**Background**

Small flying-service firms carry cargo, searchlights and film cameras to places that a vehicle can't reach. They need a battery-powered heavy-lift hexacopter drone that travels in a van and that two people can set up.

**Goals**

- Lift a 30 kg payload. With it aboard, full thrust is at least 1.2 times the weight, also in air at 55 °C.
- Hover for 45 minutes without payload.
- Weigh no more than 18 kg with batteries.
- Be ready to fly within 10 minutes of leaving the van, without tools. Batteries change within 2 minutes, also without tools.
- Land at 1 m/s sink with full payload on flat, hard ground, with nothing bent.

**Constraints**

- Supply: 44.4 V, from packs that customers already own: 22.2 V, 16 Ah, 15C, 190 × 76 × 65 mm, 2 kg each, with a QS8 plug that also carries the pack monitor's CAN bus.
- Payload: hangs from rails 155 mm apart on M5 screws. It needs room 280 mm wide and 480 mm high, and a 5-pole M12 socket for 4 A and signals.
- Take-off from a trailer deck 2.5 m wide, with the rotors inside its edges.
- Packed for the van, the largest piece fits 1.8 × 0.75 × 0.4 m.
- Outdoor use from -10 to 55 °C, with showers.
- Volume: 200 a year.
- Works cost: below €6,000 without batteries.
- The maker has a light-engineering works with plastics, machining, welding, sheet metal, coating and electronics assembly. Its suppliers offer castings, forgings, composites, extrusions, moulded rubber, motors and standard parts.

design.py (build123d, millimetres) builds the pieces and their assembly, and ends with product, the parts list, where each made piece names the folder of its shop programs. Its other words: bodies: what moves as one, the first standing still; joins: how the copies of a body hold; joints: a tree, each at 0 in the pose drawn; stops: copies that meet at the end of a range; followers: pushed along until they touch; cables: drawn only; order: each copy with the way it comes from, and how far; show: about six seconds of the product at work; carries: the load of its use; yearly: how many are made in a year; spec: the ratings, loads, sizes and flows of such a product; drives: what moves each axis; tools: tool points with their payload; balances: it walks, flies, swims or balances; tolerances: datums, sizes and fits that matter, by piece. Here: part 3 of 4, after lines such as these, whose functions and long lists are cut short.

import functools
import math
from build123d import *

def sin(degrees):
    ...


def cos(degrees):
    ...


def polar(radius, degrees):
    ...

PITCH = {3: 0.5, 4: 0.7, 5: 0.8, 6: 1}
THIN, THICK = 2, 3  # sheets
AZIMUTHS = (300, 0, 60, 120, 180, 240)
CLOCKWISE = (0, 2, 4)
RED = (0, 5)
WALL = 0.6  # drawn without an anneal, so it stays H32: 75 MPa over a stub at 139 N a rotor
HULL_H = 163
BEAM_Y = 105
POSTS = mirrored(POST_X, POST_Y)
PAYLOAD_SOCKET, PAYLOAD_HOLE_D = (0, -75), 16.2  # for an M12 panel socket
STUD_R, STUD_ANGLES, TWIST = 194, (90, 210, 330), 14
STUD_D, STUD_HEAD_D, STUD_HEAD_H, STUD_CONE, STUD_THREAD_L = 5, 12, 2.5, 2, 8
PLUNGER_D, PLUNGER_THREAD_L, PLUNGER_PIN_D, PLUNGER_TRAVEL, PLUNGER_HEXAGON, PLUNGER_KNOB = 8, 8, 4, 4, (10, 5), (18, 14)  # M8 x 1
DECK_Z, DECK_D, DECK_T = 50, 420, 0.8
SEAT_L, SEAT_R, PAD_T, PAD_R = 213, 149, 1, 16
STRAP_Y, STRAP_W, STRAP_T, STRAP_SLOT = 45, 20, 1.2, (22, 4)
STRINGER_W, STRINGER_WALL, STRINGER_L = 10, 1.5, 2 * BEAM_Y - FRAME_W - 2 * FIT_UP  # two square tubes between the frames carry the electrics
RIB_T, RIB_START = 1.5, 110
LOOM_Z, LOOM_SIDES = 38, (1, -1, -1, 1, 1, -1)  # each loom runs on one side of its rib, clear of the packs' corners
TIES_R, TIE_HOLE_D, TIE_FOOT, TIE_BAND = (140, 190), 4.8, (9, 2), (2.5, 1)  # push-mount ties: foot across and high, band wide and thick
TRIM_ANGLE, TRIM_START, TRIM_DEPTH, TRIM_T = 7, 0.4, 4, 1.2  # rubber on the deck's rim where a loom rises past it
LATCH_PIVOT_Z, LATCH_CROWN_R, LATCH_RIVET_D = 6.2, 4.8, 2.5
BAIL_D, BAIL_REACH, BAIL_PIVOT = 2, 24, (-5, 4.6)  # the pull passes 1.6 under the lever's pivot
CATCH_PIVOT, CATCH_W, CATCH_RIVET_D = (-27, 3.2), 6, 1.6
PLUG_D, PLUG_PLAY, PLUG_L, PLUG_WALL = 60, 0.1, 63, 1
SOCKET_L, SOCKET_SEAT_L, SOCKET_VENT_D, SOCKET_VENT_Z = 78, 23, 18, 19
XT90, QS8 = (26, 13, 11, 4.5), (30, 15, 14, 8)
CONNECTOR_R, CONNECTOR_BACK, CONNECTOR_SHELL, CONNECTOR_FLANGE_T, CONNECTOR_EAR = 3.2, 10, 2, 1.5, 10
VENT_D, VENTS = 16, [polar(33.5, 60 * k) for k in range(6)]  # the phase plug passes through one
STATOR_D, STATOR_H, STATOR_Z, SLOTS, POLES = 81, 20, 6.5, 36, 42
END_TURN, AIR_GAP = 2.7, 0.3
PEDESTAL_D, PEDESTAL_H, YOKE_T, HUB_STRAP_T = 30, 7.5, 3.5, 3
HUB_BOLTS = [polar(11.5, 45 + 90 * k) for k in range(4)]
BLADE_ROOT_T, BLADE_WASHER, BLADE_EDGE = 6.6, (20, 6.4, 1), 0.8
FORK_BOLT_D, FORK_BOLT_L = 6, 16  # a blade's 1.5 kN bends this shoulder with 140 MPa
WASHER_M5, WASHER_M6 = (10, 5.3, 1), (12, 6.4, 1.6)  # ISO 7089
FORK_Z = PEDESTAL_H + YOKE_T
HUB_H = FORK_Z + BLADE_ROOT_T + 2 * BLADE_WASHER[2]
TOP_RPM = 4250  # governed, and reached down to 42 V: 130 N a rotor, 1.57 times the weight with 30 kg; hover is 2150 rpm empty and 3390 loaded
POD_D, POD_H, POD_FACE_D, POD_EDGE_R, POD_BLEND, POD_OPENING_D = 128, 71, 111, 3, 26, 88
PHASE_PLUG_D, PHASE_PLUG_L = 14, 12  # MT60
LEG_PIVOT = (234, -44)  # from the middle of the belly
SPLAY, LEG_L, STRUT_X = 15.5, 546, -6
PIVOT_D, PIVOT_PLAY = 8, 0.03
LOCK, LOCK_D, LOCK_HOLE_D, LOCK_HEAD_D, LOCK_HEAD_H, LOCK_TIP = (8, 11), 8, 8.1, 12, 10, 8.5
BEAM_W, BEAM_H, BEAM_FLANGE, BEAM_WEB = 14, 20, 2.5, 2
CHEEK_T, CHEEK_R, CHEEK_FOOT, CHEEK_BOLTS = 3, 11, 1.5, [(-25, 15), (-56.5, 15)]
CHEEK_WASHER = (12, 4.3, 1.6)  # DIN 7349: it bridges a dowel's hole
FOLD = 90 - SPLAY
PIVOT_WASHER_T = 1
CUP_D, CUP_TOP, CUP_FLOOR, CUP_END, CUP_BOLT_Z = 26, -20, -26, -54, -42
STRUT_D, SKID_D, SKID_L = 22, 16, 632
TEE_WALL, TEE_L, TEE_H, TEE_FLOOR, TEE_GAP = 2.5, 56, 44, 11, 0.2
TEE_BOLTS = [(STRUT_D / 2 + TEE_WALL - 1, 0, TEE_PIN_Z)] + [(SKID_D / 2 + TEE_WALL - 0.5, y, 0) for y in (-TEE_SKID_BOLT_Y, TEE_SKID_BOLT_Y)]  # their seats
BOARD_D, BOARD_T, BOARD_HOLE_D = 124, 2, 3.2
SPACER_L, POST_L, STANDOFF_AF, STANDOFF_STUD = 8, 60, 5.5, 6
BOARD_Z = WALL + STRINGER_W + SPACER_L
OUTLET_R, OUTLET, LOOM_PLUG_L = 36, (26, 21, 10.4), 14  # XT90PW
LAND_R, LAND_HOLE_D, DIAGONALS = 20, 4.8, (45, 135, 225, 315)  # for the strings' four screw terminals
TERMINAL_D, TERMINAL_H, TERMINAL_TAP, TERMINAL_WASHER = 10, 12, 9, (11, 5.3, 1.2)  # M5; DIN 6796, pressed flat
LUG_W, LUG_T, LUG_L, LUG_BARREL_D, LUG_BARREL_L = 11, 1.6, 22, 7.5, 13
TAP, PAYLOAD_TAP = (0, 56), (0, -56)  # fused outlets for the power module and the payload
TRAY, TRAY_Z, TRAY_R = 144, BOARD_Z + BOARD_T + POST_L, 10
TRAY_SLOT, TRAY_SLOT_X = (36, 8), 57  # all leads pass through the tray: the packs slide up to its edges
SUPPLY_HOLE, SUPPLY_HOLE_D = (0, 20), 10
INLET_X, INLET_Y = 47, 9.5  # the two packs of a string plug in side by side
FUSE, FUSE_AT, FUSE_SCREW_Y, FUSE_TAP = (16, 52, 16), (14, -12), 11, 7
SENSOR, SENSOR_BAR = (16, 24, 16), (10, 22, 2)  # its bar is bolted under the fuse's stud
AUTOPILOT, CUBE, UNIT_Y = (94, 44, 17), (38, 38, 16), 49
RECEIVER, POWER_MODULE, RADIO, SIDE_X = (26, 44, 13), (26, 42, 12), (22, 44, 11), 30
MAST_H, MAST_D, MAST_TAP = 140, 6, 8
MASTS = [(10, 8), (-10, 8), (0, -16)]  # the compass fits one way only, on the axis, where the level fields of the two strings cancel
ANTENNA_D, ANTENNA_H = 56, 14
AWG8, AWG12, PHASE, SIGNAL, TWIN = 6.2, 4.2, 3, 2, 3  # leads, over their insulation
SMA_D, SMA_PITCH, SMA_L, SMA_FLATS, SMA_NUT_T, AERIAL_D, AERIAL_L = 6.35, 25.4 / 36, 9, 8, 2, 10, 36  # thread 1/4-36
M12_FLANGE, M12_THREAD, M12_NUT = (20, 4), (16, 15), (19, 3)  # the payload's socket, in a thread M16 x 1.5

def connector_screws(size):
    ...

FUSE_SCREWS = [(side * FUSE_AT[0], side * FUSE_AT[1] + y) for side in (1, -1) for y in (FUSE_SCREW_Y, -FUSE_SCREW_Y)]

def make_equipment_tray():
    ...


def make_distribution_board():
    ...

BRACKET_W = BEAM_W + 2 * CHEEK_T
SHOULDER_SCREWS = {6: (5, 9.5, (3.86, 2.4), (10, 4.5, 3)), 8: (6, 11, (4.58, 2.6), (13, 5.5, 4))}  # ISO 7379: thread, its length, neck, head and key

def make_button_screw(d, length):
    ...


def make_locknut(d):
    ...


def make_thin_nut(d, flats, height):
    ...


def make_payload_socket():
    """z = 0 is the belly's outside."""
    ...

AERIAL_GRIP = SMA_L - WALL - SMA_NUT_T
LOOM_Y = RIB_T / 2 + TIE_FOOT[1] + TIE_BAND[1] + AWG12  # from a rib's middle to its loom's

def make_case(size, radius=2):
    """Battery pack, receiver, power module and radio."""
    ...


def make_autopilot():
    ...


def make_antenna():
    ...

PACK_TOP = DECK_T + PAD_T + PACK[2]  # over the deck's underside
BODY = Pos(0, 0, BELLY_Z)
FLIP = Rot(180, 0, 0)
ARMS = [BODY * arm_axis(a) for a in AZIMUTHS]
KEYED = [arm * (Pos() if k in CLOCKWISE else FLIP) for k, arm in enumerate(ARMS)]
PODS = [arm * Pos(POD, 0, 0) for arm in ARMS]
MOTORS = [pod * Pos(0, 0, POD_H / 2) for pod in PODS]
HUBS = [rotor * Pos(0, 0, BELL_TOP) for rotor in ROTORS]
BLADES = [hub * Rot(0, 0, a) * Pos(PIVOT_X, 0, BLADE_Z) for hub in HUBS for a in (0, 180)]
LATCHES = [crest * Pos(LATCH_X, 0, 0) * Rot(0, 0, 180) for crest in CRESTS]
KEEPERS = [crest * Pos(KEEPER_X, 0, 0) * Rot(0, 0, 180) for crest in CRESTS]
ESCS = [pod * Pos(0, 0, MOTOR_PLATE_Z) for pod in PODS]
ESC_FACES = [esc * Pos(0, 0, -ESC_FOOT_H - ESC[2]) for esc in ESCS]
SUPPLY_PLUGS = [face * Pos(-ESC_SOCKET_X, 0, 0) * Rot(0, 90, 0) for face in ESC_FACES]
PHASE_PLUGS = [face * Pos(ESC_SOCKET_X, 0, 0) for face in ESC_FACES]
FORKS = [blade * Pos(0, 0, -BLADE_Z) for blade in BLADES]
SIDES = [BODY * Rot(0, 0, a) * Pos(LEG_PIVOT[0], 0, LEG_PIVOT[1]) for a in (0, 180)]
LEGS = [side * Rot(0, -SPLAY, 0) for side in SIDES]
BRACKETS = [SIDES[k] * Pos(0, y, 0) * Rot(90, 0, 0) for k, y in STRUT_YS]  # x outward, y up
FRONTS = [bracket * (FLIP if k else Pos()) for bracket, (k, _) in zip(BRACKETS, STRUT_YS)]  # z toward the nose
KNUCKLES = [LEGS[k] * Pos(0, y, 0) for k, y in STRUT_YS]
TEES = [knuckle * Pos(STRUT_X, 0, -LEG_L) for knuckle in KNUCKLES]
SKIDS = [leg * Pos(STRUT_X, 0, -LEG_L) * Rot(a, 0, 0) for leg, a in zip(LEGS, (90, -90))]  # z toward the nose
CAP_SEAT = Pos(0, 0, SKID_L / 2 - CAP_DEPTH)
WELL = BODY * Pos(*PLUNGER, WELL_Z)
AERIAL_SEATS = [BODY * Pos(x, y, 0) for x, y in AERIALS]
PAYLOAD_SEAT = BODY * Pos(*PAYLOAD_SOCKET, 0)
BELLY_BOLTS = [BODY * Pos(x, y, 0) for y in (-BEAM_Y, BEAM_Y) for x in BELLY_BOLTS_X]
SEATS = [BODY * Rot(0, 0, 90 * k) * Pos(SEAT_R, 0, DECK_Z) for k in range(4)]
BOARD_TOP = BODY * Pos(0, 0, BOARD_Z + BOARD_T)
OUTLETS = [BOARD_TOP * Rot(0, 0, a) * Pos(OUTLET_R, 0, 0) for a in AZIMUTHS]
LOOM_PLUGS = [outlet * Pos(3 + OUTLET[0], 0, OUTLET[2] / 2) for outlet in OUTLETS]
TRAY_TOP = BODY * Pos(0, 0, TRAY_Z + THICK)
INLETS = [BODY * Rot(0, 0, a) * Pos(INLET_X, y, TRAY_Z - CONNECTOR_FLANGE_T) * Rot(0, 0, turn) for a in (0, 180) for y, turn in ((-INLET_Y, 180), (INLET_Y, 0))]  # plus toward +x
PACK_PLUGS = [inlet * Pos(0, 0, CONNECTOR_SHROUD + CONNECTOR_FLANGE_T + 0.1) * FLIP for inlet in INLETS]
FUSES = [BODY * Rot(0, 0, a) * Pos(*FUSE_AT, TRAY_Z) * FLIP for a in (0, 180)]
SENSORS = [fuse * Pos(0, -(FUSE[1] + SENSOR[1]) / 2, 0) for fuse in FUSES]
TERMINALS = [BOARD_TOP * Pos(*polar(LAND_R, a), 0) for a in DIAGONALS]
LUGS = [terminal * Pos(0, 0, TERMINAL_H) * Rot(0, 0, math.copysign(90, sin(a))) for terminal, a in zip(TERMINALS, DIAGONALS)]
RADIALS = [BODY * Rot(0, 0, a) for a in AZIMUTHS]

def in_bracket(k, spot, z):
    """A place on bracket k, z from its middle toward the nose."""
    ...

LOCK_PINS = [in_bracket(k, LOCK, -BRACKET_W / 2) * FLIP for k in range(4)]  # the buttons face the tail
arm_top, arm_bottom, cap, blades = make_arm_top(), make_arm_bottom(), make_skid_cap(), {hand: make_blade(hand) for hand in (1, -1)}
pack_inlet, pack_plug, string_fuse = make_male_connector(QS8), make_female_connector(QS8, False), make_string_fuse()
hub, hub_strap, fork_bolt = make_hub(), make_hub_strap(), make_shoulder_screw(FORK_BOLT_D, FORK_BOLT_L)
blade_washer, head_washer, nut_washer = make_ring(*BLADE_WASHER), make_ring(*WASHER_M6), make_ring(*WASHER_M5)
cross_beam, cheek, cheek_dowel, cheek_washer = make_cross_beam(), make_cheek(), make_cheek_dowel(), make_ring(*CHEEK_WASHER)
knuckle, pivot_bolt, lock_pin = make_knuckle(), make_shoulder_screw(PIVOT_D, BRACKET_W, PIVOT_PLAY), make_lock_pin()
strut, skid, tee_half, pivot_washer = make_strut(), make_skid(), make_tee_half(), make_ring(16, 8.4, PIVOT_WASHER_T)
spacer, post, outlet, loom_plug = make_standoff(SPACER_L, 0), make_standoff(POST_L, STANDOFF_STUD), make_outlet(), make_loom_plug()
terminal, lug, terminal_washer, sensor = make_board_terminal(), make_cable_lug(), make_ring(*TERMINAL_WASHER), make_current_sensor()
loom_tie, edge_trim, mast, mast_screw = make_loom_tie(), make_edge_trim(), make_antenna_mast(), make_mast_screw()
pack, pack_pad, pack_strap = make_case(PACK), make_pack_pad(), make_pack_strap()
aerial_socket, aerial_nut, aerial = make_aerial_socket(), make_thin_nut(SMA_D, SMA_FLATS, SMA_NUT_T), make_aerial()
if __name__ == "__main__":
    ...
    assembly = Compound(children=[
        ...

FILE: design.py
        *[place * Pos(x, y, HUB_H + HUB_STRAP_T) * make_button_screw(3, 30) for place in HUBS for x, y in HUB_BOLTS],  # Hub screw, thread lock
        *[place * blades[-1] for k, place in enumerate(BLADES) if k // 2 in CLOCKWISE],  # Propeller blade CW
        *[place * blades[1] for k, place in enumerate(BLADES) if k // 2 not in CLOCKWISE],  # Propeller blade CCW
        *[place * Pos(0, 0, z) * blade_washer for place in FORKS for z in (FORK_Z, HUB_H - BLADE_WASHER[2])],  # Friction washer
        *[place * Pos(0, 0, HUB_H + HUB_STRAP_T) * head_washer for place in FORKS],  # Fork bolt washer
        *[place * Pos(0, 0, HUB_H + HUB_STRAP_T + WASHER_M6[2]) * fork_bolt for place in FORKS],  # Fork bolt
        *[place * Pos(0, 0, PEDESTAL_H - WASHER_M5[2]) * nut_washer for place in FORKS],  # Fork nut washer
        *[place * Pos(0, 0, PEDESTAL_H - WASHER_M5[2]) * FLIP * make_locknut(5) for place in FORKS],  # Fork locknut

        *[BODY * Pos(0, y, LEG_PIVOT[1]) * cross_beam for y in (-BEAM_Y, BEAM_Y)],  # Cross beam
        *[place * Pos(0, 0, -THIN - BEAM_H) * FLIP * make_button_screw(4, 30) for place in BELLY_BOLTS],  # Belly screw, thread lock
        *[place * Pos(0, 0, z) * cheek for place in BRACKETS for z in (BEAM_W / 2, -BRACKET_W / 2)],  # Hinge cheek
        *[in_bracket(k, spot, BRACKET_W / 2) * make_button_screw(4, 30) for k in range(4) for spot in CHEEK_BOLTS],  # Cheek bolt
        *[in_bracket(k, spot, 0) * FLIP * cheek_dowel for k in range(4) for spot in CHEEK_BOLTS],  # Cheek dowel
        *[in_bracket(k, spot, -BRACKET_W / 2) * FLIP * cheek_washer for k in range(4) for spot in CHEEK_BOLTS],  # Cheek washer
        *[in_bracket(k, spot, -BRACKET_W / 2 - CHEEK_WASHER[2]) * FLIP * make_locknut(4) for k in range(4) for spot in CHEEK_BOLTS],  # Cheek locknut
        *[place * Pos(0, 0, BRACKET_W / 2) * pivot_bolt for place in FRONTS],  # Pivot bolt
        *[place * Pos(0, 0, -BRACKET_W / 2) * FLIP * head_washer for place in FRONTS],  # Pivot nut washer
        *[place * Pos(0, 0, -BRACKET_W / 2 - WASHER_M6[2]) * FLIP * make_locknut(6) for place in FRONTS],  # Pivot locknut
        *[place * Pos(0, 0, z) * pivot_washer for place in FRONTS for z in (BEAM_W / 2 - PIVOT_WASHER_T, -BEAM_W / 2)],  # Pivot washer
        *[place * lock_pin for place in LOCK_PINS],  # Lock pin
        *[place * knuckle for place in KNUCKLES],  # Leg knuckle
        *[place * Pos(0, 0, TEE_FLOOR) * strut for place in TEES],  # Leg strut
        *[place * Pos(STRUT_X, -CUP_D / 2, CUP_BOLT_Z) * Rot(90, 0, 0) * make_button_screw(3, 35) for place in KNUCKLES],  # Strut bolt
        *[place * Pos(x, y, z) * Rot(0, 90, 0) * make_button_screw(3, 30) for place in TEES for x, y, z in TEE_BOLTS[:1]],  # Tee bolt
        *[place * Pos(x, y, z) * Rot(0, 90, 0) * make_button_screw(3, 25) for place in TEES for x, y, z in TEE_BOLTS[1:]],  # Skid bolt
        *[place * Pos(STRUT_X, CUP_D / 2, CUP_BOLT_Z) * Rot(-90, 0, 0) * make_locknut(3) for place in KNUCKLES],  # Strut locknut
        *[place * Pos(-x, y, z) * Rot(0, -90, 0) * make_locknut(3) for place in TEES for x, y, z in TEE_BOLTS],  # Tee locknut
        *[place * Rot(0, 0, a) * tee_half for place in TEES for a in (0, 180)],  # Tee half
        *[place * Pos(0, 0, -SKID_L / 2) * skid for place in SKIDS],  # Skid
        *[place * CAP_SEAT * cap for place in SKIDS],  # Front skid cap
        *[place * FLIP * CAP_SEAT * cap for place in SKIDS],  # Rear skid cap

        *[BODY * Pos(x, y, WALL + STRINGER_W) * spacer for x, y in POSTS],  # Board spacer
        *[BODY * Pos(x, y, -THIN) * FLIP * make_button_screw(3, 16) for x, y in POSTS],  # Spacer screw, thread lock
        BODY * Pos(0, 0, BOARD_Z) * make_distribution_board(),  # Distribution board-1
        *[place * outlet for place in OUTLETS],  # Board outlet
        *[place * loom_plug for place in LOOM_PLUGS],  # Loom plug
        *[place * terminal for place in TERMINALS],  # Board terminal
        *[place * lug for place in LUGS],  # Cable lug
        *[place * Pos(0, 0, LUG_T) * terminal_washer for place in LUGS],  # Terminal washer
        *[place * Pos(0, 0, LUG_T + TERMINAL_WASHER[2]) * make_button_screw(5, 10) for place in LUGS],  # Terminal screw
        *[BOARD_TOP * Pos(x, y, 0) * post for x, y in POSTS],  # Tray post
        BODY * Pos(0, 0, TRAY_Z) * make_equipment_tray(),  # Equipment tray-1
        *[TRAY_TOP * Pos(x, y, 0) * make_button_screw(3, 8) for x, y in POSTS],  # Tray screw, thread lock
        TRAY_TOP * Pos(0, -UNIT_Y, 0) * make_autopilot(),  # Flight controller-1
        TRAY_TOP * Pos(SIDE_X, UNIT_Y, 0) * make_case(RECEIVER),  # Receiver-1
        TRAY_TOP * Pos(0, UNIT_Y, 0) * make_case(POWER_MODULE),  # Power module-1
        TRAY_TOP * Pos(-SIDE_X, UNIT_Y, 0) * make_case(RADIO),  # Telemetry radio-1
        *[TRAY_TOP * Pos(x, y, 0) * mast for x, y in MASTS],  # Antenna mast
        *[BODY * Pos(x, y, TRAY_Z) * FLIP * mast_screw for x, y in MASTS],  # Mast screw, thread lock
        *[TRAY_TOP * Pos(x, y, MAST_H + ANTENNA_H) * make_button_screw(3, 20) for x, y in MASTS],  # Antenna screw, nylon patch
        TRAY_TOP * Pos(0, 0, MAST_H) * make_antenna(),  # Satellite antenna-1
        *[place * Pos(0, 0, WALL) * aerial_socket for place in AERIAL_SEATS],  # Aerial socket
        *[place * Pos(0, 0, -SMA_NUT_T) * aerial_nut for place in AERIAL_SEATS],  # Aerial nut
        AERIAL_SEATS[0] * Pos(0, 0, -SMA_NUT_T) * aerial,  # Control aerial-1
        AERIAL_SEATS[1] * Pos(0, 0, -SMA_NUT_T) * aerial,  # Telemetry aerial-1
        PAYLOAD_SEAT * make_payload_socket(),  # Payload socket-1
        PAYLOAD_SEAT * Pos(0, 0, WALL) * make_thin_nut(M12_THREAD[0], *M12_NUT),  # Payload socket nut-1
        *[place * pack_inlet for place in INLETS],  # Pack receptacle
        *[place * Pos(x, y, CONNECTOR_FLANGE_T + THICK) * make_button_screw(3, 10) for place in INLETS for x, y in connector_screws(QS8)],  # Receptacle bolt
        *[place * Pos(x, y, 0) * FLIP * make_locknut(3) for place in INLETS for x, y in connector_screws(QS8)],  # Receptacle locknut
        *[place * string_fuse for place in FUSES],  # String fuse
        *[place * sensor for place in SENSORS],  # Current sensor
        *[TRAY_TOP * Pos(x, y, 0) * make_button_screw(3, 8) for x, y in FUSE_SCREWS],  # Fuse screw, thread lock
        *[place * pack_plug for place in PACK_PLUGS],  # Pack plug
        *[place * Pos(0, 0, DECK_T) * pack_pad for place in SEATS],  # Pack pad
        *[place * Pos(0, 0, DECK_T + PAD_T) * pack for place in SEATS],  # Battery pack
        *[place * Pos(0, y, 0) * pack_strap for place in SEATS for y in (-STRAP_Y, STRAP_Y)],  # Pack strap
    ])


# ---------------------------------------------------------------- Product

def nth(name, k=0, each=1):
    """The copies of a piece that belong to unit k, where each unit has so many."""
    return [f"{name}-{k * each + i + 1}" for i in range(each)]


def one(name, k=0):
    return nth(name, k)[0]


def at(place, *xyz):
    return [round(v, 3) for v in (place * Pos(*xyz)).position]


def way(place, *xyz):
    return [round(v, 5) for v in ((place * Pos(*xyz)).position - place.position).normalized()]


def made(folder, material, finish, **more):
    return {"folder": folder, "material": material, "finish": finish, **more}


def bought(name, material, finish, grams, **more):
    return {"bought": name, "material": material, "finish": finish, "grams": grams, **more}


def standard(name, finish="stainless steel"):
    return {"bought": name, "finish": finish}


def thread(male, d, start, end, pitch=None, y=0):
    return {"male": male, "d": d, "pitch": pitch or PITCH[d], "from": [0, y, start], "to": [0, y, end]}


def shoulder_thread(d, length):
    thread_d, thread_l, (_, neck_l), _ = SHOULDER_SCREWS[d]
    return [thread(True, thread_d, -length - neck_l, -length - thread_l)]


def arm_copy(k, half):
    return one(f"Red arm {half}", RED.index(k)) if k in RED else one(f"White arm {half}", k - 1)


def blade_copy(b):
    return one("Propeller blade CW" if b // 2 in CLOCKWISE else "Propeller blade CCW", b // 4 * 2 + b % 2)


AL, HARD_AL, SHEET_AL = "aluminium 6061-T6", "aluminium 7075-T6", "aluminium 5052-H32"
DOME, LAMINATE, NYLON = "PC", "phenolic laminate", "PA6-GF30"
WHITE, RED_PAINT, DARK_PAINT = "#f4f5f2 paint", "#e8381c paint", "#24272a paint"
BLACK, CHARCOAL, ANODISED = "black plastic", "#24272a plastic", "#1c1f20 anodised"
LATCH = "spring-loaded toggle latch 60 x 22 with safety catch, two springs of 25 N/mm, stainless, holds 600 N"
STATOR = "wound stator 81 x 20, 36 slots, for brushless outrunner motor 8120, 110 KV, 44.4 V"
BLADE = "folding propeller blade 30 x 10 inch, carbon laminate on a foam core, bushed eye, in balanced pairs, {}"
RECEPTACLE = "floating panel receptacle XT90 (2+2), female, 90 A, with two captive bushes"
INDEX_PLUNGER = "short index plunger M8x1, pin 4, travel 4, no rest position"

pieces = {
    "Lower hull": made("lower_hull", SHEET_AL, WHITE),
    "Upper hull": made("upper_hull", SHEET_AL, WHITE),
    "Deck": made("deck", SHEET_AL, DARK_PAINT),
    "Rib": made("rib", SHEET_AL, DARK_PAINT),
    "Floor frame": made("floor_frame", AL, DARK_PAINT),
    "Stringer": made("stringer", AL, DARK_PAINT),
    "Belly plate": made("belly_plate", LAMINATE, CHARCOAL),
    "Cover": made("cover", DOME, WHITE),
    "Cover ring": made("cover_ring", DOME, CHARCOAL),
    "Cover stud": made("cover_stud", "stainless steel 303", "stainless steel", threads=[thread(True, 3, STUD_THREAD_L, 1)]),
    "Arm socket": made("arm_socket", AL, "aluminium"),
    "Arm spigot": made("arm_spigot", AL, "aluminium"),
    "Red arm top": made("arm_top", SHEET_AL, RED_PAINT),
    "Red arm bottom": made("arm_bottom", SHEET_AL, RED_PAINT),
    "White arm top": made("arm_top", SHEET_AL, WHITE),
    "White arm bottom": made("arm_bottom", SHEET_AL, WHITE),
    "Motor plate": made("motor_plate", SHEET_AL, DARK_PAINT),
    "Motor base": made("motor_base", AL, ANODISED),
    "Motor bell": made("motor_bell", AL, ANODISED),
    "Flux ring": made("flux_ring", "mild steel S235", "#1c1f20 paint"),
    "Motor shaft": made("motor_shaft", "stainless steel 303", "stainless steel"),
    "Propeller hub": made("propeller_hub", HARD_AL, "aluminium"),
    "Hub strap": made("hub_strap", HARD_AL, "aluminium"),
    "Cross beam": made("cross_beam", HARD_AL, ANODISED),
    "Hinge cheek": made("hinge_cheek", HARD_AL, ANODISED),
    "Leg knuckle": made("leg_knuckle", HARD_AL, ANODISED),
    "Cheek dowel": made("cheek_dowel", HARD_AL, "aluminium"),
    "Leg strut": made("leg_strut", HARD_AL, ANODISED),
    "Skid": made("skid", HARD_AL, ANODISED),
    "Tee half": made("tee_half", NYLON, BLACK),
    "Front skid cap": made("skid_cap", "rubber EPDM", "#e8462c rubber"),
    "Rear skid cap": made("skid_cap", "rubber EPDM", "black rubber"),
    "Equipment tray": made("equipment_tray", LAMINATE, CHARCOAL),
    "Antenna mast": made("antenna_mast", AL, ANODISED, threads=[thread(False, 3, 0, MAST_TAP), thread(False, 3, MAST_H, MAST_H - MAST_TAP)]),
    "Distribution board": made("distribution_board", "FR4", BLACK),

    "Propeller blade CW": bought(BLADE.format("clockwise"), "carbon fibre", CHARCOAL, 45),
    "Propeller blade CCW": bought(BLADE.format("anticlockwise"), "carbon fibre", CHARCOAL, 45),
    "Motor stator": bought(STATOR, "electrical steel", "dark grey steel", 187),
    "Motor winding": bought(STATOR, "copper", "copper", 100),
    "Rotor magnets": bought("rotor magnet ring 85 x 20, 42 poles, N45SH", "neodymium", "nickel", 64),
    "Bearing outer ring": {"bought": "BEARING 6902"},
    "Bearing inner ring": {"bought": "BEARING 6902"},
    "Shim ring": bought("shim ring 15 x 21 x 0.5, steel, DIN 988", "steel strip, cold rolled", "steel", 0.7),
    "Wave washer": bought("wave spring washer 15 x 22 x 0.25, for 15 mm shaft, 35 N", "spring steel", "bright steel", 0.39, flexible=True),
    "Shaft circlip": bought("shaft circlip DIN 471 15 x 1, groove 14.3 x 1.1", "spring steel", "blackened spring steel", 0.7, flexible=True),
    "Speed controller": bought("brushless speed controller ESC 80 A, 6S to 14S, sensorless, potted in a finned case with sockets", "aluminium", ANODISED, 110),
    "Lead bush": bought("lipped rubber bush for a 16 hole, 5.5 grip", "rubber EPDM", "black rubber", 0.5),
    "Arm seal": bought("O-ring 59 x 2, silicone, 50 Shore A", "silicone", "black rubber", 0.7),
    "Hatch gasket": bought("self-adhesive sealing strip 6 x 8, 1330 long, soft open-cell polyurethane foam, 5 kPa at 25 %", "foam", "black foam", 2.5),
    "Latch base": bought(LATCH, "stainless steel", "stainless steel", 4.4),
    "Latch lever": bought(LATCH, "stainless steel", "stainless steel", 5),
    "Latch catch": bought(LATCH, "stainless steel", "stainless steel", 0.8),
    "Latch bail": bought(LATCH, "stainless spring steel 301", "stainless steel", 3.4),
    "Keeper": bought("catch plate for toggle latch 60, 9.5 wide, stainless, 600 N", "stainless steel", "stainless steel", 2.7),
    "Index plunger body": bought(INDEX_PLUNGER, "stainless steel", "stainless steel", 4.5, threads=[thread(True, PLUNGER_D, -1, -PLUNGER_THREAD_L, 1)]),
    "Index plunger pin": bought(INDEX_PLUNGER, "stainless steel", BLACK, 5),
    "Lock pin": bought("button-head detent pin, 8 across, 20 grip, hardened stainless 17-4PH, 60 kN double shear", "stainless steel", "stainless steel", 17),
    "Arm receptacle": bought(RECEPTACLE, "PA6", "yellow plastic", 9),
    "Float bush": bought(RECEPTACLE, "brass", "nickel", 0.3),
    "Arm plug": bought("panel plug XT90 (2+2), male, 90 A", "PA6", "yellow plastic", 9),
    "Supply plug": bought("cable plug XT90 (2+2), female, 90 A", "PA6", "yellow plastic", 7),
    "Phase plug": bought("cable plug MT60, three poles, 60 A", "PA6", "yellow plastic", 3.5),
    "Pack receptacle": bought("panel connector QS8 (2+4), shrouded pins 8 and four signal pins, 180 A", "PA6", BLACK, 17),
    "Pack plug": bought("cable connector QS8-S (2+4), female, anti-spark, 180 A", "PA6", BLACK, 15),
    "Board outlet": bought("board connector XT90PW, 90 A", "PA6", "yellow plastic", 8),
    "Loom plug": bought("cable plug XT90, female, 90 A", "PA6", "yellow plastic", 7),
    "String fuse": bought("bolt-down fuse 175 A 58 V in a covered holder", "PA6", BLACK, 30,
                          threads=[thread(False, 3, 0, FUSE_TAP, y=y) for y in (FUSE_SCREW_Y, -FUSE_SCREW_Y)]),
    "Current sensor": bought("Hall current sensor 250 A 60 V, isolated, on a copper bar, 5 V 0.1 W", "PA6", BLACK, 20),
    "Board terminal": bought("solder-in screw terminal M5, 10 x 12, tinned brass, 200 A", "brass", "tin", 7, threads=[thread(False, 5, TERMINAL_H, TERMINAL_H - TERMINAL_TAP)]),
    "Cable lug": bought("tubular crimp lug 10 mm2, M5, tinned copper, sleeved", "copper", "tin", 4),
    "Terminal washer": bought("conical spring washer 5.3 x 11 x 1.2, DIN 6796", "spring steel", "zinc steel", 0.7),
    "Loom tie": bought("push-mount cable tie 2.5 x 100 with arrowhead for a 4.8 hole, nylon", "pa66", BLACK, 0.5, flexible=True),
    "Edge trim": bought("self-adhesive rubber edge trim, U 5 x 3 for 0.8 sheet, 26 long", "rubber EPDM", "black rubber", 0.4),
    "Payload socket": bought("sealed panel socket M12, A-coded, 5 poles, 60 V 4 A, in a thread M16 x 1.5", "brass, nickel plated", "nickel", 21,
                             threads=[thread(True, M12_THREAD[0], 0, M12_THREAD[1], 1.5)]),
    "Payload socket nut": bought("panel nut M16 x 1.5, 19 across flats", "brass, nickel plated", "nickel", 2.8, threads=[thread(False, M12_THREAD[0], 0, M12_NUT[1], 1.5)]),
    "Aerial socket": bought("SMA bulkhead socket on a coaxial lead", "brass, nickel plated", "nickel", 5, threads=[thread(True, SMA_D, 0, -SMA_L, SMA_PITCH)]),
    "Aerial nut": bought("panel nut 1/4-36, 8 across flats", "brass, nickel plated", "nickel", 0.4, threads=[thread(False, SMA_D, 0, SMA_NUT_T, SMA_PITCH)]),
    **{f"{use} aerial": bought(f"stub aerial {band}, SMA", "TPE", BLACK, 5, threads=[thread(False, SMA_D, 0, -AERIAL_GRIP - 1, SMA_PITCH)])
       for use, band in (("Control", "2.4 GHz"), ("Telemetry", "915 MHz"))},
    "Pack pad": bought("self-adhesive anti-slip battery pad 213 x 65 x 1, neoprene foam", "foam", "#2a4fb0 foam", 2.5),
    "Battery pack": bought("lithium polymer battery pack 6S 22.2 V 16 Ah 355 Wh 15C, with protection monitor and thermistor on an isolated CAN bus", "lithium polymer", "#2a4fb0 plastic", 1990),
    "Pack strap": bought("hook-and-loop battery strap 20 x 400", "fabric", "black fabric", 6, flexible=True),
    "Flight controller": bought("flight controller, cube on carrier board, three inertial units and barometer, 5 V 2.5 W", "aluminium", "#e86a1c plastic", 75),
    "Receiver": bought("radio receiver 2.4 GHz, 16 channels, serial bus, 5 V 0.5 W", "ABS", BLACK, 16),
    "Power module": bought("power module, 60 V in, 5.3 V 3 A out, with voltage sensing", "aluminium", "aluminium", 28),
    "Telemetry radio": bought("telemetry radio 915 MHz, 5 V 1 W", "ABS", "light grey plastic", 18),
    "Satellite antenna": bought("satellite receiver antenna with compass, three screw holes, 5 V 0.6 W", "ABS", BLACK, 45),
    "Board spacer": bought("hexagon standoff M3 x 8, female-female, 5.5 across flats, brass", "brass", "brass", 1.4,
                           threads=[thread(False, 3, 0, SPACER_L)]),
    "Tray post": bought("male-female hexagon standoff M3 x 60 + 6, 5.5 across flats, aluminium", "aluminium", "aluminium", 4.3,
                        threads=[thread(True, 3, 0, -STANDOFF_STUD), thread(False, 3, POST_L, POST_L - SPACER_L)]),
    "Guide pin": standard("ISO2338 3x6"),
    "Clinch nut": standard("CLINCH M4"),
    "Friction washer": bought("plastic washer M6, 6.4 x 20 x 1, wide, nylon", "pa66", "white plastic", 0.32),
    "Pivot washer": bought("plastic washer M8, 8.4 x 16 x 1, thin, nylon", "pa66", BLACK, 0.17),
    "Fork bolt": bought("shoulder screw 6 x 16, M5, ISO 7379, 12.9, zinc flake", "alloy steel 12.9", "zinc steel", 7.3, threads=shoulder_thread(FORK_BOLT_D, FORK_BOLT_L)),
    "Pivot bolt": bought("shoulder screw 8 x 20, M6, ISO 7379, 12.9, zinc flake with a yellow top coat", "alloy steel 12.9", "#c9a648 paint", 15.1, threads=shoulder_thread(PIVOT_D, BRACKET_W)),
    "Pivot nut washer": standard("ISO7089 M6"),
    "Cheek washer": bought("heavy washer M4, 4.3 x 12 x 1.6, DIN 7349, stainless", "stainless steel", "stainless steel", 1.2),
    "Fork bolt washer": standard("ISO7089 M6"),
    "Fork nut washer": standard("ISO7089 M5"),
    "Receptacle screw, thread lock": standard("ISO7380 M3x6"),
    "Plug screw, thread lock": standard("ISO7380 M3x6"),
    "Keeper screw, thread lock": standard("ISO7380 M3x6"),
    "Latch screw, thread lock": standard("ISO7380 M3x6"),
    "Spacer screw, thread lock": standard("ISO7380 M3x16"),
    "Tray screw, thread lock": standard("ISO7380 M3x8"),
    "Fuse screw, thread lock": standard("ISO7380 M3x8"),
    "Receptacle bolt": standard("ISO7380 M3x10"),
    "Skid bolt": standard("ISO7380 M3x25", "blackened steel"),
    "Hub screw, thread lock": standard("ISO7380 M3x30"),
    "Strut bolt": standard("ISO7380 M3x35", "blackened steel"),
    "Tee bolt": standard("ISO7380 M3x30", "blackened steel"),
    "Cheek bolt": standard("ISO7380 M4x30"),
    "Terminal screw": standard("ISO7380 M5x10"),
    "Antenna screw, nylon patch": standard("ISO7380 M3x20"),  # locked by a DIN 267-28 patch, which spares the antenna's ABS
    "Controller screw, thread lock": standard("ISO4762 M3x20"),
    "Motor screw, thread lock": standard("ISO4762 M4x10"),
    "Mast screw, thread lock": standard("ISO10642 M3x8"),
    "Belly screw, thread lock": standard("ISO7380 M4x30"),
    "Plunger nut": standard("ISO4035 M8x1"),
    "Stud nut": standard("ISO10511 M3"),
    "Receptacle locknut": standard("ISO10511 M3"),
    "Strut locknut": standard("ISO10511 M3", "blackened steel"),
    "Tee locknut": standard("ISO10511 M3", "blackened steel"),
    "Cheek locknut": standard("ISO10511 M4"),
    "Fork locknut": standard("ISO7040 M5"),
    "Pivot locknut": standard("ISO7040 M6"),
}

bodies = {"frame": ["Lower hull-1"], "cover lock": ["Index plunger pin-1"],
          "cover": ["Cover-1", "Cover ring-1", *nth("Cover stud", 0, 3), *nth("Stud nut", 0, 3), "Index plunger body-1", "Plunger nut-1"]}
joins = [["Upper hull-1", "Lower hull-1", "weld"],  # TIG, butted on a jig with plugs in the stubs
         ["Hatch gasket-1", "Upper hull-1", "glue"], ["Cover ring-1", "Cover-1", "glue"], ["Plunger nut-1", "Cover ring-1", "glue"]]
joins += [[f"{unit}-1", "Equipment tray-1", "glue"] for unit in ("Flight controller", "Receiver", "Power module", "Telemetry radio")]  # double-sided foam tape
joins += [[sensor, "Equipment tray-1", "glue"] for sensor in nth("Current sensor", 0, 2)]
joins += [[terminal, "Distribution board-1", "solder"] for terminal in nth("Board terminal", 0, 4)]
joins += [[nut, one("Floor frame", k // 4), "press"] for k, nut in enumerate(nth("Clinch nut", 0, 8))]
joins += [[stringer, frame, "weld"] for stringer in nth("Stringer", 0, 2) for frame in nth("Floor frame", 0, 2)]  # no weld softens the floor under them: the belly screws clamp it
joins += [[one("Rib", k), one("Floor frame", int(sin(a) > 0)), "weld"] for k, a in enumerate(AZIMUTHS) if a % 180]  # gear and payload bear on these four ribs
# Once its studs stand in the eyes the cover lifts right off; the range ends while the eyes still guide them
joints = [{"name": "cover", "type": "turn-slide", "on": "frame", "moves": "cover", "at": at(BODY, 0, 0, HULL_H), "axis": [0, 0, 1],
           "range": {"turn": [0, TWIST], "slide": [0, STUD_HEAD_H]}, "after": {"cover lock": PLUNGER_TRAVEL, "cover.turn": TWIST}, "lifts_off": True,
           "holds_by": ["Index plunger pin-1", "Upper hull-1"]},
          {"name": "cover lock", "type": "slide", "on": "cover", "moves": "cover lock", "at": at(WELL, 0, 0, 0), "axis": [0, 0, 1], "range": [0, PLUNGER_TRAVEL],
           "holds_by": ["Index plunger pin-1", "Index plunger body-1"]}]
stops, drives, followers = [], [], []
CATCH_OPEN, LEVER_OPEN, BAIL_OPEN = 22, 120, 145
PIN_OUT = BRACKET_W + LOCK_TIP - CHEEK_T - PIVOT_WASHER_T / 2  # clear of the knuckle, its tip still in the near cheek
BLADE_FOLD = (81, 118)  # until the blade meets the bell or the hub

for k in range(6):
    n, top, bottom = k + 1, arm_copy(k, "top"), arm_copy(k, "bottom")
    bodies[f"arm {n}"] = [top, bottom, *nth("Latch base", k, 2), *nth("Latch screw, thread lock", k, 4), *nth("Controller screw, thread lock", k, 2),
                          *nth("Plug screw, thread lock", k, 2), *nth("Motor screw, thread lock", k, 4), *nth("Bearing outer ring", k, 2),
                          *[one(p, k) for p in ("Arm spigot", "Arm seal", "Arm plug", "Motor plate", "Lead bush", "Speed controller", "Supply plug", "Phase plug",
                                                "Motor base", "Motor stator", "Motor winding")]]
    bodies[f"rotor {n}"] = [*nth("Hub screw, thread lock", k, 4), *nth("Friction washer", k, 4),
                            *[c for p in ("Bearing inner ring", "Shim ring", "Fork bolt", "Fork bolt washer", "Fork nut washer", "Fork locknut") for c in nth(p, k, 2)],
                            *[one(p, k) for p in ("Motor shaft", "Motor bell", "Flux ring", "Rotor magnets", "Wave washer", "Shaft circlip", "Propeller hub", "Hub strap")]]
    joins += [[one("Rib", k), other, "weld"] for other in ("Lower hull-1", "Deck-1")]  # TIG stitches on the flat of the floor only, plug welds on the tabs
    joins += [[tie, one("Rib", k), "snap"] for tie in nth("Loom tie", k, 2)] + [[one("Edge trim", k), "Deck-1", "glue"]]
    joins += [[top, bottom, "weld"], [one("Motor plate", k), top, "glue"]]  # TIG on a mandrel; then epoxy over the plate's whole face, pinned through its holes
    joins += [[one("Arm socket", k), other, "glue"] for other in ("Lower hull-1", "Upper hull-1", one("Rib", k))]
    joins += [[one("Arm spigot", k), half, "glue"] for half in (top, bottom)] + [[one("Board outlet", k), "Distribution board-1", "solder"]]
    joins += [[one(a, k), one(b, k), how] for a, b, how in (
        ("Guide pin", "Arm socket", "press"), ("Arm seal", "Arm spigot", "press"),
        ("Loom plug", "Board outlet", "press"), ("Supply plug", "Speed controller", "press"), ("Phase plug", "Speed controller", "press"),  # held by their contacts
        ("Motor stator", "Motor base", "glue"), ("Motor shaft", "Motor bell", "press"), ("Flux ring", "Motor bell", "glue"), ("Rotor magnets", "Flux ring", "glue"),
        ("Shaft circlip", "Motor shaft", "snap"), ("Lead bush", "Motor base", "snap"))]
    joins += [[ring, one("Motor base", k), "press"] for ring in nth("Bearing outer ring", k, 2)]
    opened = {}
    for j, side in ((2 * k, "upper"), (2 * k + 1, "lower")):
        catch, lever, bail, latch = f"{side} catch {n}", f"{side} lever {n}", f"{side} bail {n}", LATCHES[j]
        bodies[catch], bodies[lever], bodies[bail] = nth("Latch catch", j), nth("Latch lever", j), nth("Latch bail", j)
        joints += [{"name": catch, "type": "hinge", "on": f"arm {n}", "moves": catch, "at": at(latch, CATCH_PIVOT[0], 0, CATCH_PIVOT[1]), "axis": way(latch, 0, 1, 0),
                    "range": [0, CATCH_OPEN], "holds_by": [one("Latch catch", j), one("Latch base", j)]},
                   {"name": lever, "type": "hinge", "on": f"arm {n}", "moves": lever, "at": at(latch, 0, 0, LATCH_PIVOT_Z), "axis": way(latch, 0, 1, 0),
                    "after": {catch: CATCH_OPEN}, "range": [0, LEVER_OPEN], "holds_by": [one("Latch lever", j), one("Latch catch", j)]},
                   {"name": bail, "type": "hinge", "on": lever, "moves": bail, "at": at(latch, BAIL_PIVOT[0], 0, BAIL_PIVOT[1]), "axis": way(latch, 0, -1, 0),
                    "range": [0, BAIL_OPEN], "holds_by": [one("Latch bail", j), one("Keeper", j)]}]
        followers.append({"joint": bail, "between": [one("Latch bail", j), one("Keeper", j)], "toward": -1})  # the lower bail is held there by a finger
        opened |= {catch: CATCH_OPEN, lever: LEVER_OPEN, bail: BAIL_OPEN}
    joints += [{"name": f"arm plug {n}", "type": "slide", "on": "frame", "moves": f"arm {n}", "at": at(ARMS[k], 0, 0, 0), "axis": way(ARMS[k], 1, 0, 0),
                "range": [0, PLUG_L + 16], "comes_out": True, "after": opened, "holds_by": [one("Latch bail", 2 * k), one("Keeper", 2 * k)]},
               {"name": f"rotor {n}", "type": "hinge", "on": f"arm {n}", "moves": f"rotor {n}", "at": at(MOTORS[k], 0, 0, 0), "axis": way(MOTORS[k], 0, 0, 1)}]
    stops.append({"joint": f"arm plug {n}", "at": 0, "between": [one("Arm spigot", k), one("Arm socket", k)]})
    drives.append({"joint": f"rotor {n}", "by": [one("Motor stator", k), one("Rotor magnets", k)], "rated": 3.5, "peak": 5.5, "speed": TOP_RPM * 6})
    for b, letter in ((2 * k, "a"), (2 * k + 1, "b")):
        name = f"blade {n}{letter}"
        bodies[name] = [blade_copy(b)]
        joints.append({"name": name, "type": "hinge", "on": f"rotor {n}", "moves": name, "at": at(BLADES[b], 0, 0, 0), "axis": way(BLADES[b], 0, 0, 1),
                       "range": [-BLADE_FOLD[k in CLOCKWISE], BLADE_FOLD[k not in CLOCKWISE]], "holds_by": [one("Friction washer", 2 * b), blade_copy(b)]})

for k, leg in enumerate(("left leg", "right leg")):
    bodies[leg] = [*[c for p, each in (("Leg knuckle", 2), ("Leg strut", 2), ("Strut bolt", 2), ("Strut locknut", 2), ("Tee bolt", 2), ("Skid bolt", 4), ("Tee locknut", 6), ("Tee half", 4),
                                       ("Skid", 1), ("Front skid cap", 1), ("Rear skid cap", 1)) for c in nth(p, k, each)]]
    joins += [[one(f"{end} skid cap", k), one("Skid", k), "press"] for end in ("Front", "Rear")]
    for j in (2 * k, 2 * k + 1):
        bodies[f"lock pin {j + 1}"] = nth("Lock pin", j)
        joints.append({"name": f"lock pin {j + 1}", "type": "slide", "on": "frame", "moves": f"lock pin {j + 1}", "at": at(LOCK_PINS[j], 0, 0, -BRACKET_W / 2),
                       "axis": way(LOCK_PINS[j], 0, 0, 1), "range": [0, PIN_OUT], "comes_out": True})
    # The pins lock a leg down, and through the cheeks' second holes folded
    joints.append({"name": leg, "type": "hinge", "on": "frame", "moves": leg, "at": at(SIDES[k], 0, 0, 0), "axis": way(SIDES[k], 0, -1, 0), "range": [0, FOLD],
                   "after": {f"lock pin {j + 1}": PIN_OUT for j in (2 * k, 2 * k + 1)}, "holds_by": [one("Lock pin", 2 * k), one("Leg knuckle", 2 * k)]})
    stops += [{"joint": leg, "at": end, "between": [one("Leg knuckle", 2 * k), "Cross beam-1"]} for end in (0, FOLD)]

for k in range(4):
    joins.append([one("Pack plug", k), one("Pack receptacle", k), "press"])  # plugged in and held by its contacts
    joins.append([one("Pack pad", k), "Deck-1", "glue"])
    joins += [[strap, one("Battery pack", k), "tie"] for strap in nth("Pack strap", k, 2)]  # drawn tight and closed by hook and loop


def lead(d, colour, body, *points):
    """A cable through (place, point, direction) triples."""
    return {"d": d, "finish": f"{colour} rubber", "through": [[body, at(place, *point), way(place, *heading)] for place, point, heading in points]}


# Supply rails:
#   44.4 V, 160 A in hover with 30 kg, 340 A for seconds: packs 1 + 2 and 3 + 4 in series through 180 A connectors, a 175 A fuse and a current sensor each,
#     both strings by 8 AWG and lugs to the distribution board's screw terminals.
#   44.4 V, 57 A at full thrust, six times: 80 A fuse on the board, outlet, 12 AWG loom, arm connector, supply plug, 80 A speed controller, phase plug, three leads to the winding.
#   44.4 V, 2 A fused: board to power module. 5.3 V, 3 A: power module to flight controller, which feeds receiver, radio, antenna and current sensors.
#   44.4 V, 4 A fused: board to the payload socket, whose other three contacts carry a serial pair and a release signal from the flight controller.
# Signals: flight controller outputs 1 to 6, by twisted pairs through the arm connectors to the speed controllers. No brakes, no encoders.
#   Each string's current sensor goes to a battery input of its own, and the four packs' monitors and thermistors through the signal pins of their plugs to the CAN ports:
#     the controller counts each string's charge, arms only when all four packs answer, and lands if a string carries no current.
#   Receiver and radio each reach their aerial under the belly by a coaxial lead; the satellite antenna looks through the cover.
#   All light leads plug into the units on the tray, and their plugs pass its slots.
OUT, IN, RISING, FALLING, NOSE, TAIL = (1, 0, 0), (-1, 0, 0), (0, 0, 1), (0, 0, -1), (0, -1, 0), (0, 1, 0)


def in_quarter(sx, sy, *points):
    """Points and directions in the hull, given for the quarter of +x and +y."""
    return [(BODY, (sx * x, sy * y, z), (sx * u, sy * v, w)) for (x, y, z), (u, v, w) in points]


def from_autopilot(side, y):
    """Out of one end of the flight controller and down through the tray."""
    return [(TRAY_TOP, (side * AUTOPILOT[0] / 2, y, 10), (side, 0, 0)), (TRAY_TOP, (side * TRAY_SLOT_X, y, 0), FALLING), (TRAY_TOP, (side * TRAY_SLOT_X, y, -6), FALLING)]


def to_autopilot(x, y):
    return TRAY_TOP, (x, y - UNIT_Y, AUTOPILOT[2] - 4), FALLING


SERVICE_LOOP = [((61, 33, 45), (1, 5, 0)), ((64, 60, 45), TAIL), ((56, 78, 45), (-1, 1, 0)), ((39, 85, 45), IN), ((21, 77, 43), (-5, -5, -1)), ((14, 59, 39), (0, -5, -1))]  # a main lead is long enough to stand the tray on edge
FEEDERS = {  # a signal pair from the tray's slot to its loom, by the sine of the arm's azimuth
    -1: [((66, -70, 47), (1, -2, -4))], 0: [((68, -28, 57), (0, 2, -1)), ((79, -16, 41), (3, 0, -1))], 1: [((69, -24, 63), TAIL), ((69, 52, 60), TAIL), ((68, 70, 46), (0, 1, -2))]}

cables = []
for k, (azimuth, radial, beside) in enumerate(zip(AZIMUTHS, RADIALS, LOOM_SIDES)):
    arm_body, side, pole = f"arm {k + 1}", 1 if cos(azimuth) > 0 else -1, XT90[2] / 2
    plug_back, run_z, rim = OUTLET_R + 3 + OUTLET[0] + LOOM_PLUG_L, BOARD_Z + BOARD_T + OUTLET[2] / 2, DECK_D / 2 + TRIM_T + AWG12 / 2 + 2
    for d, colour, y, drop in ((AWG12, "black", pole, 0), (AWG12, "red", -pole, 0), (SIGNAL, "orange", 0, (AWG12 + SIGNAL) / 2)):
        run = beside * LOOM_Y + y / pole * AWG12 / 2
        level = LOOM_Z + SIGNAL / 2 - drop
        start = [(radial, (plug_back, y, run_z), OUT), (radial, (RIB_START + 6, run, level), OUT)] if d == AWG12 else [
            *from_autopilot(side, 6 * sin(azimuth) - UNIT_Y), *in_quarter(side, 1, *FEEDERS[round(sin(azimuth))]), (radial, (RIB_START + 4, 2 * run, level), OUT)]
        cables.append(lead(d, colour, "frame", *start, *[(radial, (r, run, level), OUT) for r in (TIES_R[0] - 2, rim - 16)],
                           (radial, (rim + drop + 0.3, run, DECK_Z + 6), (1, 0, 12)), (ARMS[k], (THICK - SOCKET_L - CONNECTOR_BACK, y, -drop), OUT)))
        cables.append(lead(d, colour, arm_body, (ARMS[k], (CONNECTOR_BACK - PLUG_L, y, -drop), OUT), (PODS[k], (-POD_D, y, -drop), OUT),
                           (SUPPLY_PLUGS[k], (LOOM_PLUG_L + 18, y, -18), RISING), (SUPPLY_PLUGS[k], (LOOM_PLUG_L, y, 0), IN)))
    for angle in (0, 120, 240):  # the loop lets the plug come off
        x, y = polar(0.65 * PHASE, angle)
        vent = (VENTS[1][0] + x, VENTS[1][1] + y)
        cables.append(lead(PHASE, "black", arm_body, (PHASE_PLUGS[k], (x, y, -PHASE_PLUG_L), FALLING),
                           (PHASE_PLUGS[k], (x - 4.5, y + 14.5, -PHASE_PLUG_L - 15), (-1, 3, 0)), (ESC_FACES[k], (*vent, -PHASE_PLUG_L), RISING),
                           (ESCS[k], (*vent, -2), RISING), (MOTORS[k], (*vent, STATOR_Z - END_TURN), RISING)))
for k, seat in enumerate(SEATS):
    outward = 1 if k % 2 else -1  # in the inlet's frame; the outer poles go to the board, the inner ones to the fuse and its sensor
    arch, quarter = BODY * Rot(0, 0, 180 * (k // 2) + (50 if k % 2 else -24)), [math.copysign(1, v) for v in polar(1, DIAGONALS[k - 1])]
    for d, colour, pole, aside in ((AWG8, "red", 1, 0), (AWG8, "black", -1, 0), (SIGNAL, "white", 0, 5)):
        x, lift = pole * QS8[2] / 2, -pole * outward * (AWG8 + 0.4) / 2
        cables.append(lead(d, colour, "frame", (seat, (lift - 14, aside - 76, PACK_TOP), (-1, 0.5, 2)),
                           (arch, (100, aside, DECK_Z + PACK_TOP + 18 + lift), IN), (PACK_PLUGS[k], (x, -aside * outward, -CONNECTOR_BACK), RISING)))
    cables.append(lead(AWG8, "red" if k % 2 else "black", "frame", (INLETS[k], (outward * QS8[2] / 2, 0, -CONNECTOR_BACK), FALLING),
                       *in_quarter(*quarter, *SERVICE_LOOP), (LUGS[k - 1], (LUG_L, 0, LUG_BARREL_D / 2), IN)))
    link = [((33, 15.5, 51.5), (-7, 6, -6)), ((19, 27, 50.5), (-7, 6, 5)), ((12, 33, TRAY_Z - FUSE[2]), RISING)]  # half of a string's series link
    cables.append(lead(AWG8, "blue", "frame", (INLETS[k], (-outward * QS8[2] / 2, 0, -CONNECTOR_BACK), FALLING), *in_quarter(*quarter, *link)))
for side, sensor_place in zip((1, -1), SENSORS):
    inlet_z = TRAY_Z - CONNECTOR_FLANGE_T - CONNECTOR_BACK
    cables.append(lead(SIGNAL, "white", "frame", *in_quarter(side, 1, ((INLET_X, INLET_Y, inlet_z), FALLING), ((INLET_X, 1, inlet_z - 9), NOSE), ((INLET_X, 2 - INLET_Y, inlet_z), RISING))))
    cables.append(lead(SIGNAL, "white", "frame", *from_autopilot(side, 14 - UNIT_Y),
                       *in_quarter(side, 1, ((54, -21, inlet_z - 8), (-1, 1, 0)), ((INLET_X, -2 - INLET_Y, inlet_z), RISING))))
    across = [((42, -36, 66), IN), ((27, -20, 68), TAIL), ((30, 18, 70), TAIL)] if side > 0 else [((42, -38, 68), IN)]
    cables.append(lead(SIGNAL, "yellow", "frame", *from_autopilot(side, 10 - UNIT_Y), *in_quarter(side, 1, *across), (sensor_place, (SENSOR[0] / 2, 0, SENSOR[2] / 2), IN)))
for side, unit, aerial_seat, colour in ((1, RECEIVER, AERIAL_SEATS[0], "white"), (-1, RADIO, AERIAL_SEATS[1], "black")):
    x = side * SIDE_X
    cables.append(lead(SIGNAL, colour, "frame", (TRAY_TOP, (x, UNIT_Y - 10, unit[2]), RISING), (TRAY_TOP, (0.8 * x, 0, 34), NOSE), to_autopilot(side * 38, 12)))
    cables.append(lead(SIGNAL, "black", "frame", (TRAY_TOP, (x + side * unit[0] / 2, UNIT_Y, 8), (side, 0, 0)), (TRAY_TOP, (side * TRAY_SLOT_X, UNIT_Y, -3), FALLING),
                       *in_quarter(side, 1, ((32, 58, 60), (-3, 1, -1)), ((9, 74, 48), (0, 1, -1)), ((12, 100, 40), (1, 4, 0)), ((26, 140, 32), (1, 4, -1))),
                       (aerial_seat, (0, 0, WALL + SMA_L), FALLING)))
cables += [
    lead(TWIN, "red", "frame", (BOARD_TOP, (*TAP, 0), RISING), (BODY, (0, 38, 50), (0, -2, 1)), (TRAY_TOP, (*SUPPLY_HOLE, -10), RISING), (TRAY_TOP, (*SUPPLY_HOLE, 12), RISING),
         (TRAY_TOP, (-2, 32, 24), TAIL), (TRAY_TOP, (-4, UNIT_Y - 5, POWER_MODULE[2]), FALLING)),
    lead(SIGNAL, "red", "frame", (TRAY_TOP, (8, UNIT_Y - 10, POWER_MODULE[2]), RISING), (TRAY_TOP, (18, 6, 38), NOSE), to_autopilot(26, 12)),
    lead(TWIN, "black", "frame", (TRAY_TOP, (-15, 4, MAST_H), FALLING), (TRAY_TOP, (-15, 4, MAST_H / 2), FALLING), to_autopilot(-26, 12)),
    lead(TWIN, "red", "frame", (BOARD_TOP, (*PAYLOAD_TAP, 0), RISING), (BODY, (-0.5, -61, 29), (0, -7, 4)), (BODY, (-1.5, -70, 29), (0, -7, -4)),
         (BOARD_TOP, (-2, PAYLOAD_SOCKET[1], 0), FALLING), (PAYLOAD_SEAT, (-2, 0, M12_THREAD[1]), FALLING)),
    lead(TWIN, "grey", "frame", *from_autopilot(1, -UNIT_Y - 12), (BODY, (30, -64, 54), IN), (PAYLOAD_SEAT, (2, 0, M12_THREAD[1] + 15), FALLING), (PAYLOAD_SEAT, (2, 0, M12_THREAD[1]), FALLING)),
]


def put(copies, heading=None, travel=40, **more):
    step = {"put": [copies] if isinstance(copies, str) else copies, **more}
    return step | {"from": list(heading), "travel": travel} if heading else step


def group(name, steps, heading=None, travel=40, **more):
    return [{"group": name, "steps": steps}, put(f"@{name}", heading, travel, **more)]


def along(place, *moves):
    """A path of straight moves, given in a place's frame."""
    return [[round(v, 3) for v in (place * Pos(*move)).position - place.position] for move in moves]


ladder = [step for k in range(2) for step in group(f"frame {k + 1}", [put(one("Floor frame", k)), put(nth("Clinch nut", k, 4), RISING)], RISING)]
order = [put("Lower hull-1"), *group("ladder", [*ladder, put(nth("Stringer", 0, 2), RISING)], RISING, 120)]  # pinned through the belly's holes while the ribs are welded
order += [put(nth("Rib", 0, 6), RISING, 120), put("Deck-1", RISING, 80), put("Upper hull-1", RISING, 80)]  # welded up, then painted
for k, (arm, keyed) in enumerate(zip(ARMS, KEYED)):
    order += group(f"socket {k + 1}", [
        put(one("Arm socket", k)), put(one("Guide pin", k), way(keyed, *TAIL)), put([one("Arm receptacle", k), *nth("Float bush", k, 2)], way(arm, *OUT), 100),
        put(nth("Receptacle screw, thread lock", k, 2), way(arm, *OUT), 100)], way(arm, *OUT), 100)
for k, (radial, side) in enumerate(zip(RADIALS, LOOM_SIDES)):  # each loom comes in through its socket; its ties are on it
    order.append(put(one("Edge trim", k), path=along(radial, (TRIM_DEPTH + 2, 0, 0), (0, 0, 10), (-120, 0, 0), (0, 0, 200))))
    order += [put(tie, path=along(radial, (0, 8 * side, 0), (60 - r, 0, 0), (0, 0, 200))) for tie, r in zip(nth("Loom tie", k, 2), TIES_R)]
order += [put(nth("Aerial socket", 0, 2), RISING, 200), put("Hatch gasket-1", RISING)]
order += [put(one("Pack pad", k), path=along(seat, (0, 0, 3), (-50, 0, 0), (0, 0, 200))) for k, seat in enumerate(SEATS)]
for j, keeper_place in enumerate(KEEPERS):
    order += [put(one("Keeper", j), way(keeper_place, *RISING), 15), put(nth("Keeper screw, thread lock", j, 2), way(keeper_place, *RISING), 15)]
order += [put(nth("Aerial nut", 0, 2), FALLING), put(["Control aerial-1", "Telemetry aerial-1"], FALLING), put("Payload socket-1", FALLING), put("Payload socket nut-1", RISING, 200)]
order += [put("Belly plate-1", FALLING), put(nth("Cross beam", 0, 2), FALLING), put(nth("Belly screw, thread lock", 0, 8), FALLING),
          put(nth("Board spacer", 0, 4), RISING, 200), put(nth("Spacer screw, thread lock", 0, 4), FALLING),
          put(["Hinge cheek-1", "Hinge cheek-3", "Hinge cheek-6", "Hinge cheek-8"], NOSE, 20), put(["Hinge cheek-2", "Hinge cheek-4", "Hinge cheek-5", "Hinge cheek-7"], TAIL, 20),
          put(nth("Cheek dowel", 0, 8), NOSE), put(nth("Cheek bolt", 0, 8), NOSE)]
for k, leg in enumerate(LEGS):
    outward, inward, upward = way(leg, *OUT), way(leg, *IN), way(leg, *RISING)
    halves = nth("Tee half", k, 4)
    order += group(f"leg {k + 1}", [
        put(one("Skid", k)), put(halves[1::2], inward), put(nth("Leg strut", k, 2), outward), put(halves[::2], outward),
        put(nth("Tee bolt", k, 2) + nth("Skid bolt", k, 4), outward, 50), put(nth("Tee locknut", k, 6), inward),
        put(nth("Leg knuckle", k, 2), upward, 50), put(nth("Strut bolt", k, 2), way(leg, *NOSE), 50), put(nth("Strut locknut", k, 2), way(leg, *TAIL)),
        put(one("Front skid cap", k), NOSE), put(one("Rear skid cap", k), TAIL)], way(SIDES[k], *OUT), 80)
    order.append(put(nth("Pivot washer", k, 4), way(SIDES[k], *OUT), 40))
order += [put(nth("Pivot bolt", 0, 4), NOSE), put(nth("Lock pin", 0, 4), TAIL),  # both are in before the cheeks are tightened
          *[put(nth(p, 0, each), TAIL) for p, each in (("Cheek washer", 8), ("Cheek locknut", 8), ("Pivot nut washer", 4), ("Pivot locknut", 4))]]
order += group("board", [put("Distribution board-1"), put(nth("Board outlet", 0, 6), RISING), put(nth("Board terminal", 0, 4), RISING)], RISING, 200)
order += [put(one("Loom plug", k), path=along(OUTLETS[k], (12, 0, 0), (0, 0, 13), (-40, 0, 0), (0, 0, 160))) for k in range(6)]
# The tray is wired on the bench. It stands on edge in the deck's opening while its four lugs are screwed to the board, and again for service
order += [put(nth(p, 0, 4), RISING, 200) for p in ("Tray post", "Cable lug", "Terminal washer", "Terminal screw")]
order += group("tray", [
    put("Equipment tray-1"), put(nth("Pack receptacle", 0, 4), FALLING), put(nth("Receptacle bolt", 0, 8), RISING), put(nth("Receptacle locknut", 0, 8), FALLING),
    put(nth("Antenna mast", 0, 3), RISING), put(nth("Mast screw, thread lock", 0, 3), FALLING), put(nth("String fuse", 0, 2), FALLING), put(nth("Fuse screw, thread lock", 0, 4), RISING),
    put(nth("Current sensor", 0, 2), FALLING), put(["Flight controller-1", "Receiver-1", "Power module-1", "Telemetry radio-1"], RISING),
    put("Satellite antenna-1", RISING), put(nth("Antenna screw, nylon patch", 0, 3), RISING)], RISING, 150)
order += [put(nth("Tray screw, thread lock", 0, 4), RISING, 150)]
for k, arm in enumerate(ARMS):
    above, below, n = way(arm, *RISING), way(arm, *FALLING), k + 1
    rings = list(zip(nth("Bearing outer ring", k, 2), nth("Bearing inner ring", k, 2)))
    shims, washers = nth("Shim ring", k, 2), nth("Friction washer", k, 4)
    rotor = group(f"bell {n}", [put(one("Motor bell", k)), put(one("Motor shaft", k), above, 50), put(one("Flux ring", k), below), put(one("Rotor magnets", k), below),
                                put(shims[1], below), put(one("Wave washer", k), below)], above, 50)
    motor = [put(one("Motor base", k)), put(list(rings[0]), below), put(list(rings[1]), above), put([one("Motor stator", k), one("Motor winding", k)], above),
             *rotor, put(shims[0], below), put(one("Shaft circlip", k), below)]
    plug = [put(one("Arm spigot", k)), put(one("Arm plug", k), way(arm, *IN)), put(nth("Plug screw, thread lock", k, 2), way(arm, *IN)), put(one("Arm seal", k), way(arm, *IN), 90)]
    order += group(f"arm {n}", [
        put(arm_copy(k, "top")), put(one("Motor plate", k), below, 50), put(arm_copy(k, "bottom"), below, 50),  # welded up with the plate laid in, which is then bonded; painted last
        *group(f"spigot {n}", plug, way(arm, *IN), 60), *group(f"motor {n}", motor, above),
        put(nth("Motor screw, thread lock", k, 4), below, 90), put(one("Lead bush", k), below, 80), put(one("Speed controller", k), below, 80),
        put(nth("Controller screw, thread lock", k, 2), below, 80), put([one("Supply plug", k), one("Phase plug", k)], below, 60)], way(arm, *OUT), 90)
    for j in (2 * k, 2 * k + 1):
        # The latches are screwed to the arm with their levers open, and shut once it is home
        order += [put([one(f"Latch {part}", j) for part in ("base", "lever", "catch", "bail")], path=along(LATCHES[j], (2.3, 0, 0), (0, 0, 20))),
                  put(nth("Latch screw, thread lock", j, 2), way(LATCHES[j], *RISING), 25)]
    order += group(f"propeller {n}", [
        put(one("Propeller hub", k)), put(washers[::2], above), put([blade_copy(2 * k), blade_copy(2 * k + 1)], above), put(washers[1::2], above),
        *[put(nth(p, k, each), heading) for p, each, heading in (("Hub strap", 1, above), ("Fork bolt washer", 2, above), ("Fork bolt", 2, above),
                                                                 ("Fork nut washer", 2, below), ("Fork locknut", 2, below))]], above)
    order.append(put(nth("Hub screw, thread lock", k, 4), above))
order += [put(one("Battery pack", k), path=along(seat, (0, 0, 3), (-43, 0, 0), (0, 0, 200))) for k, seat in enumerate(SEATS)]
order += [put(nth("Pack strap", 0, 8), in_place="threaded"), put(nth("Pack plug", 0, 4), RISING, 120)]
order += group("cover", [put("Cover ring-1"), put(nth("Cover stud", 0, 3), FALLING), put(nth("Stud nut", 0, 3), RISING), put("Plunger nut-1", FALLING), put("Cover-1", RISING)],
               RISING, 100, turn={"at": at(BODY, 0, 0, 0), "axis": [0, 0, 1], "angle": TWIST})
order.append(put(["Index plunger body-1", "Index plunger pin-1"], RISING))


def spun(turns):
    return {f"rotor {k + 1}": 360 * turns * (-1 if k in CLOCKWISE else 1) for k in range(6)}


product = {
    "name": "Heavy-lift hexacopter drone",
    "yearly": 200,
    "balances": True,
    "pieces": pieces,
    "bodies": bodies,
    "joins": joins,
    "joints": joints,
    "stops": stops,
    "followers": followers,
    "drives": drives,
    "tools": [{"on": "Cross beam-1", "at": at(BODY, 0, 0, -THIN - BEAM_H), "payload_kg": 30}],  # the load hangs from both beams
    "carries": [{"on": nth("Cross beam", 0, 2), "newtons": 295}],
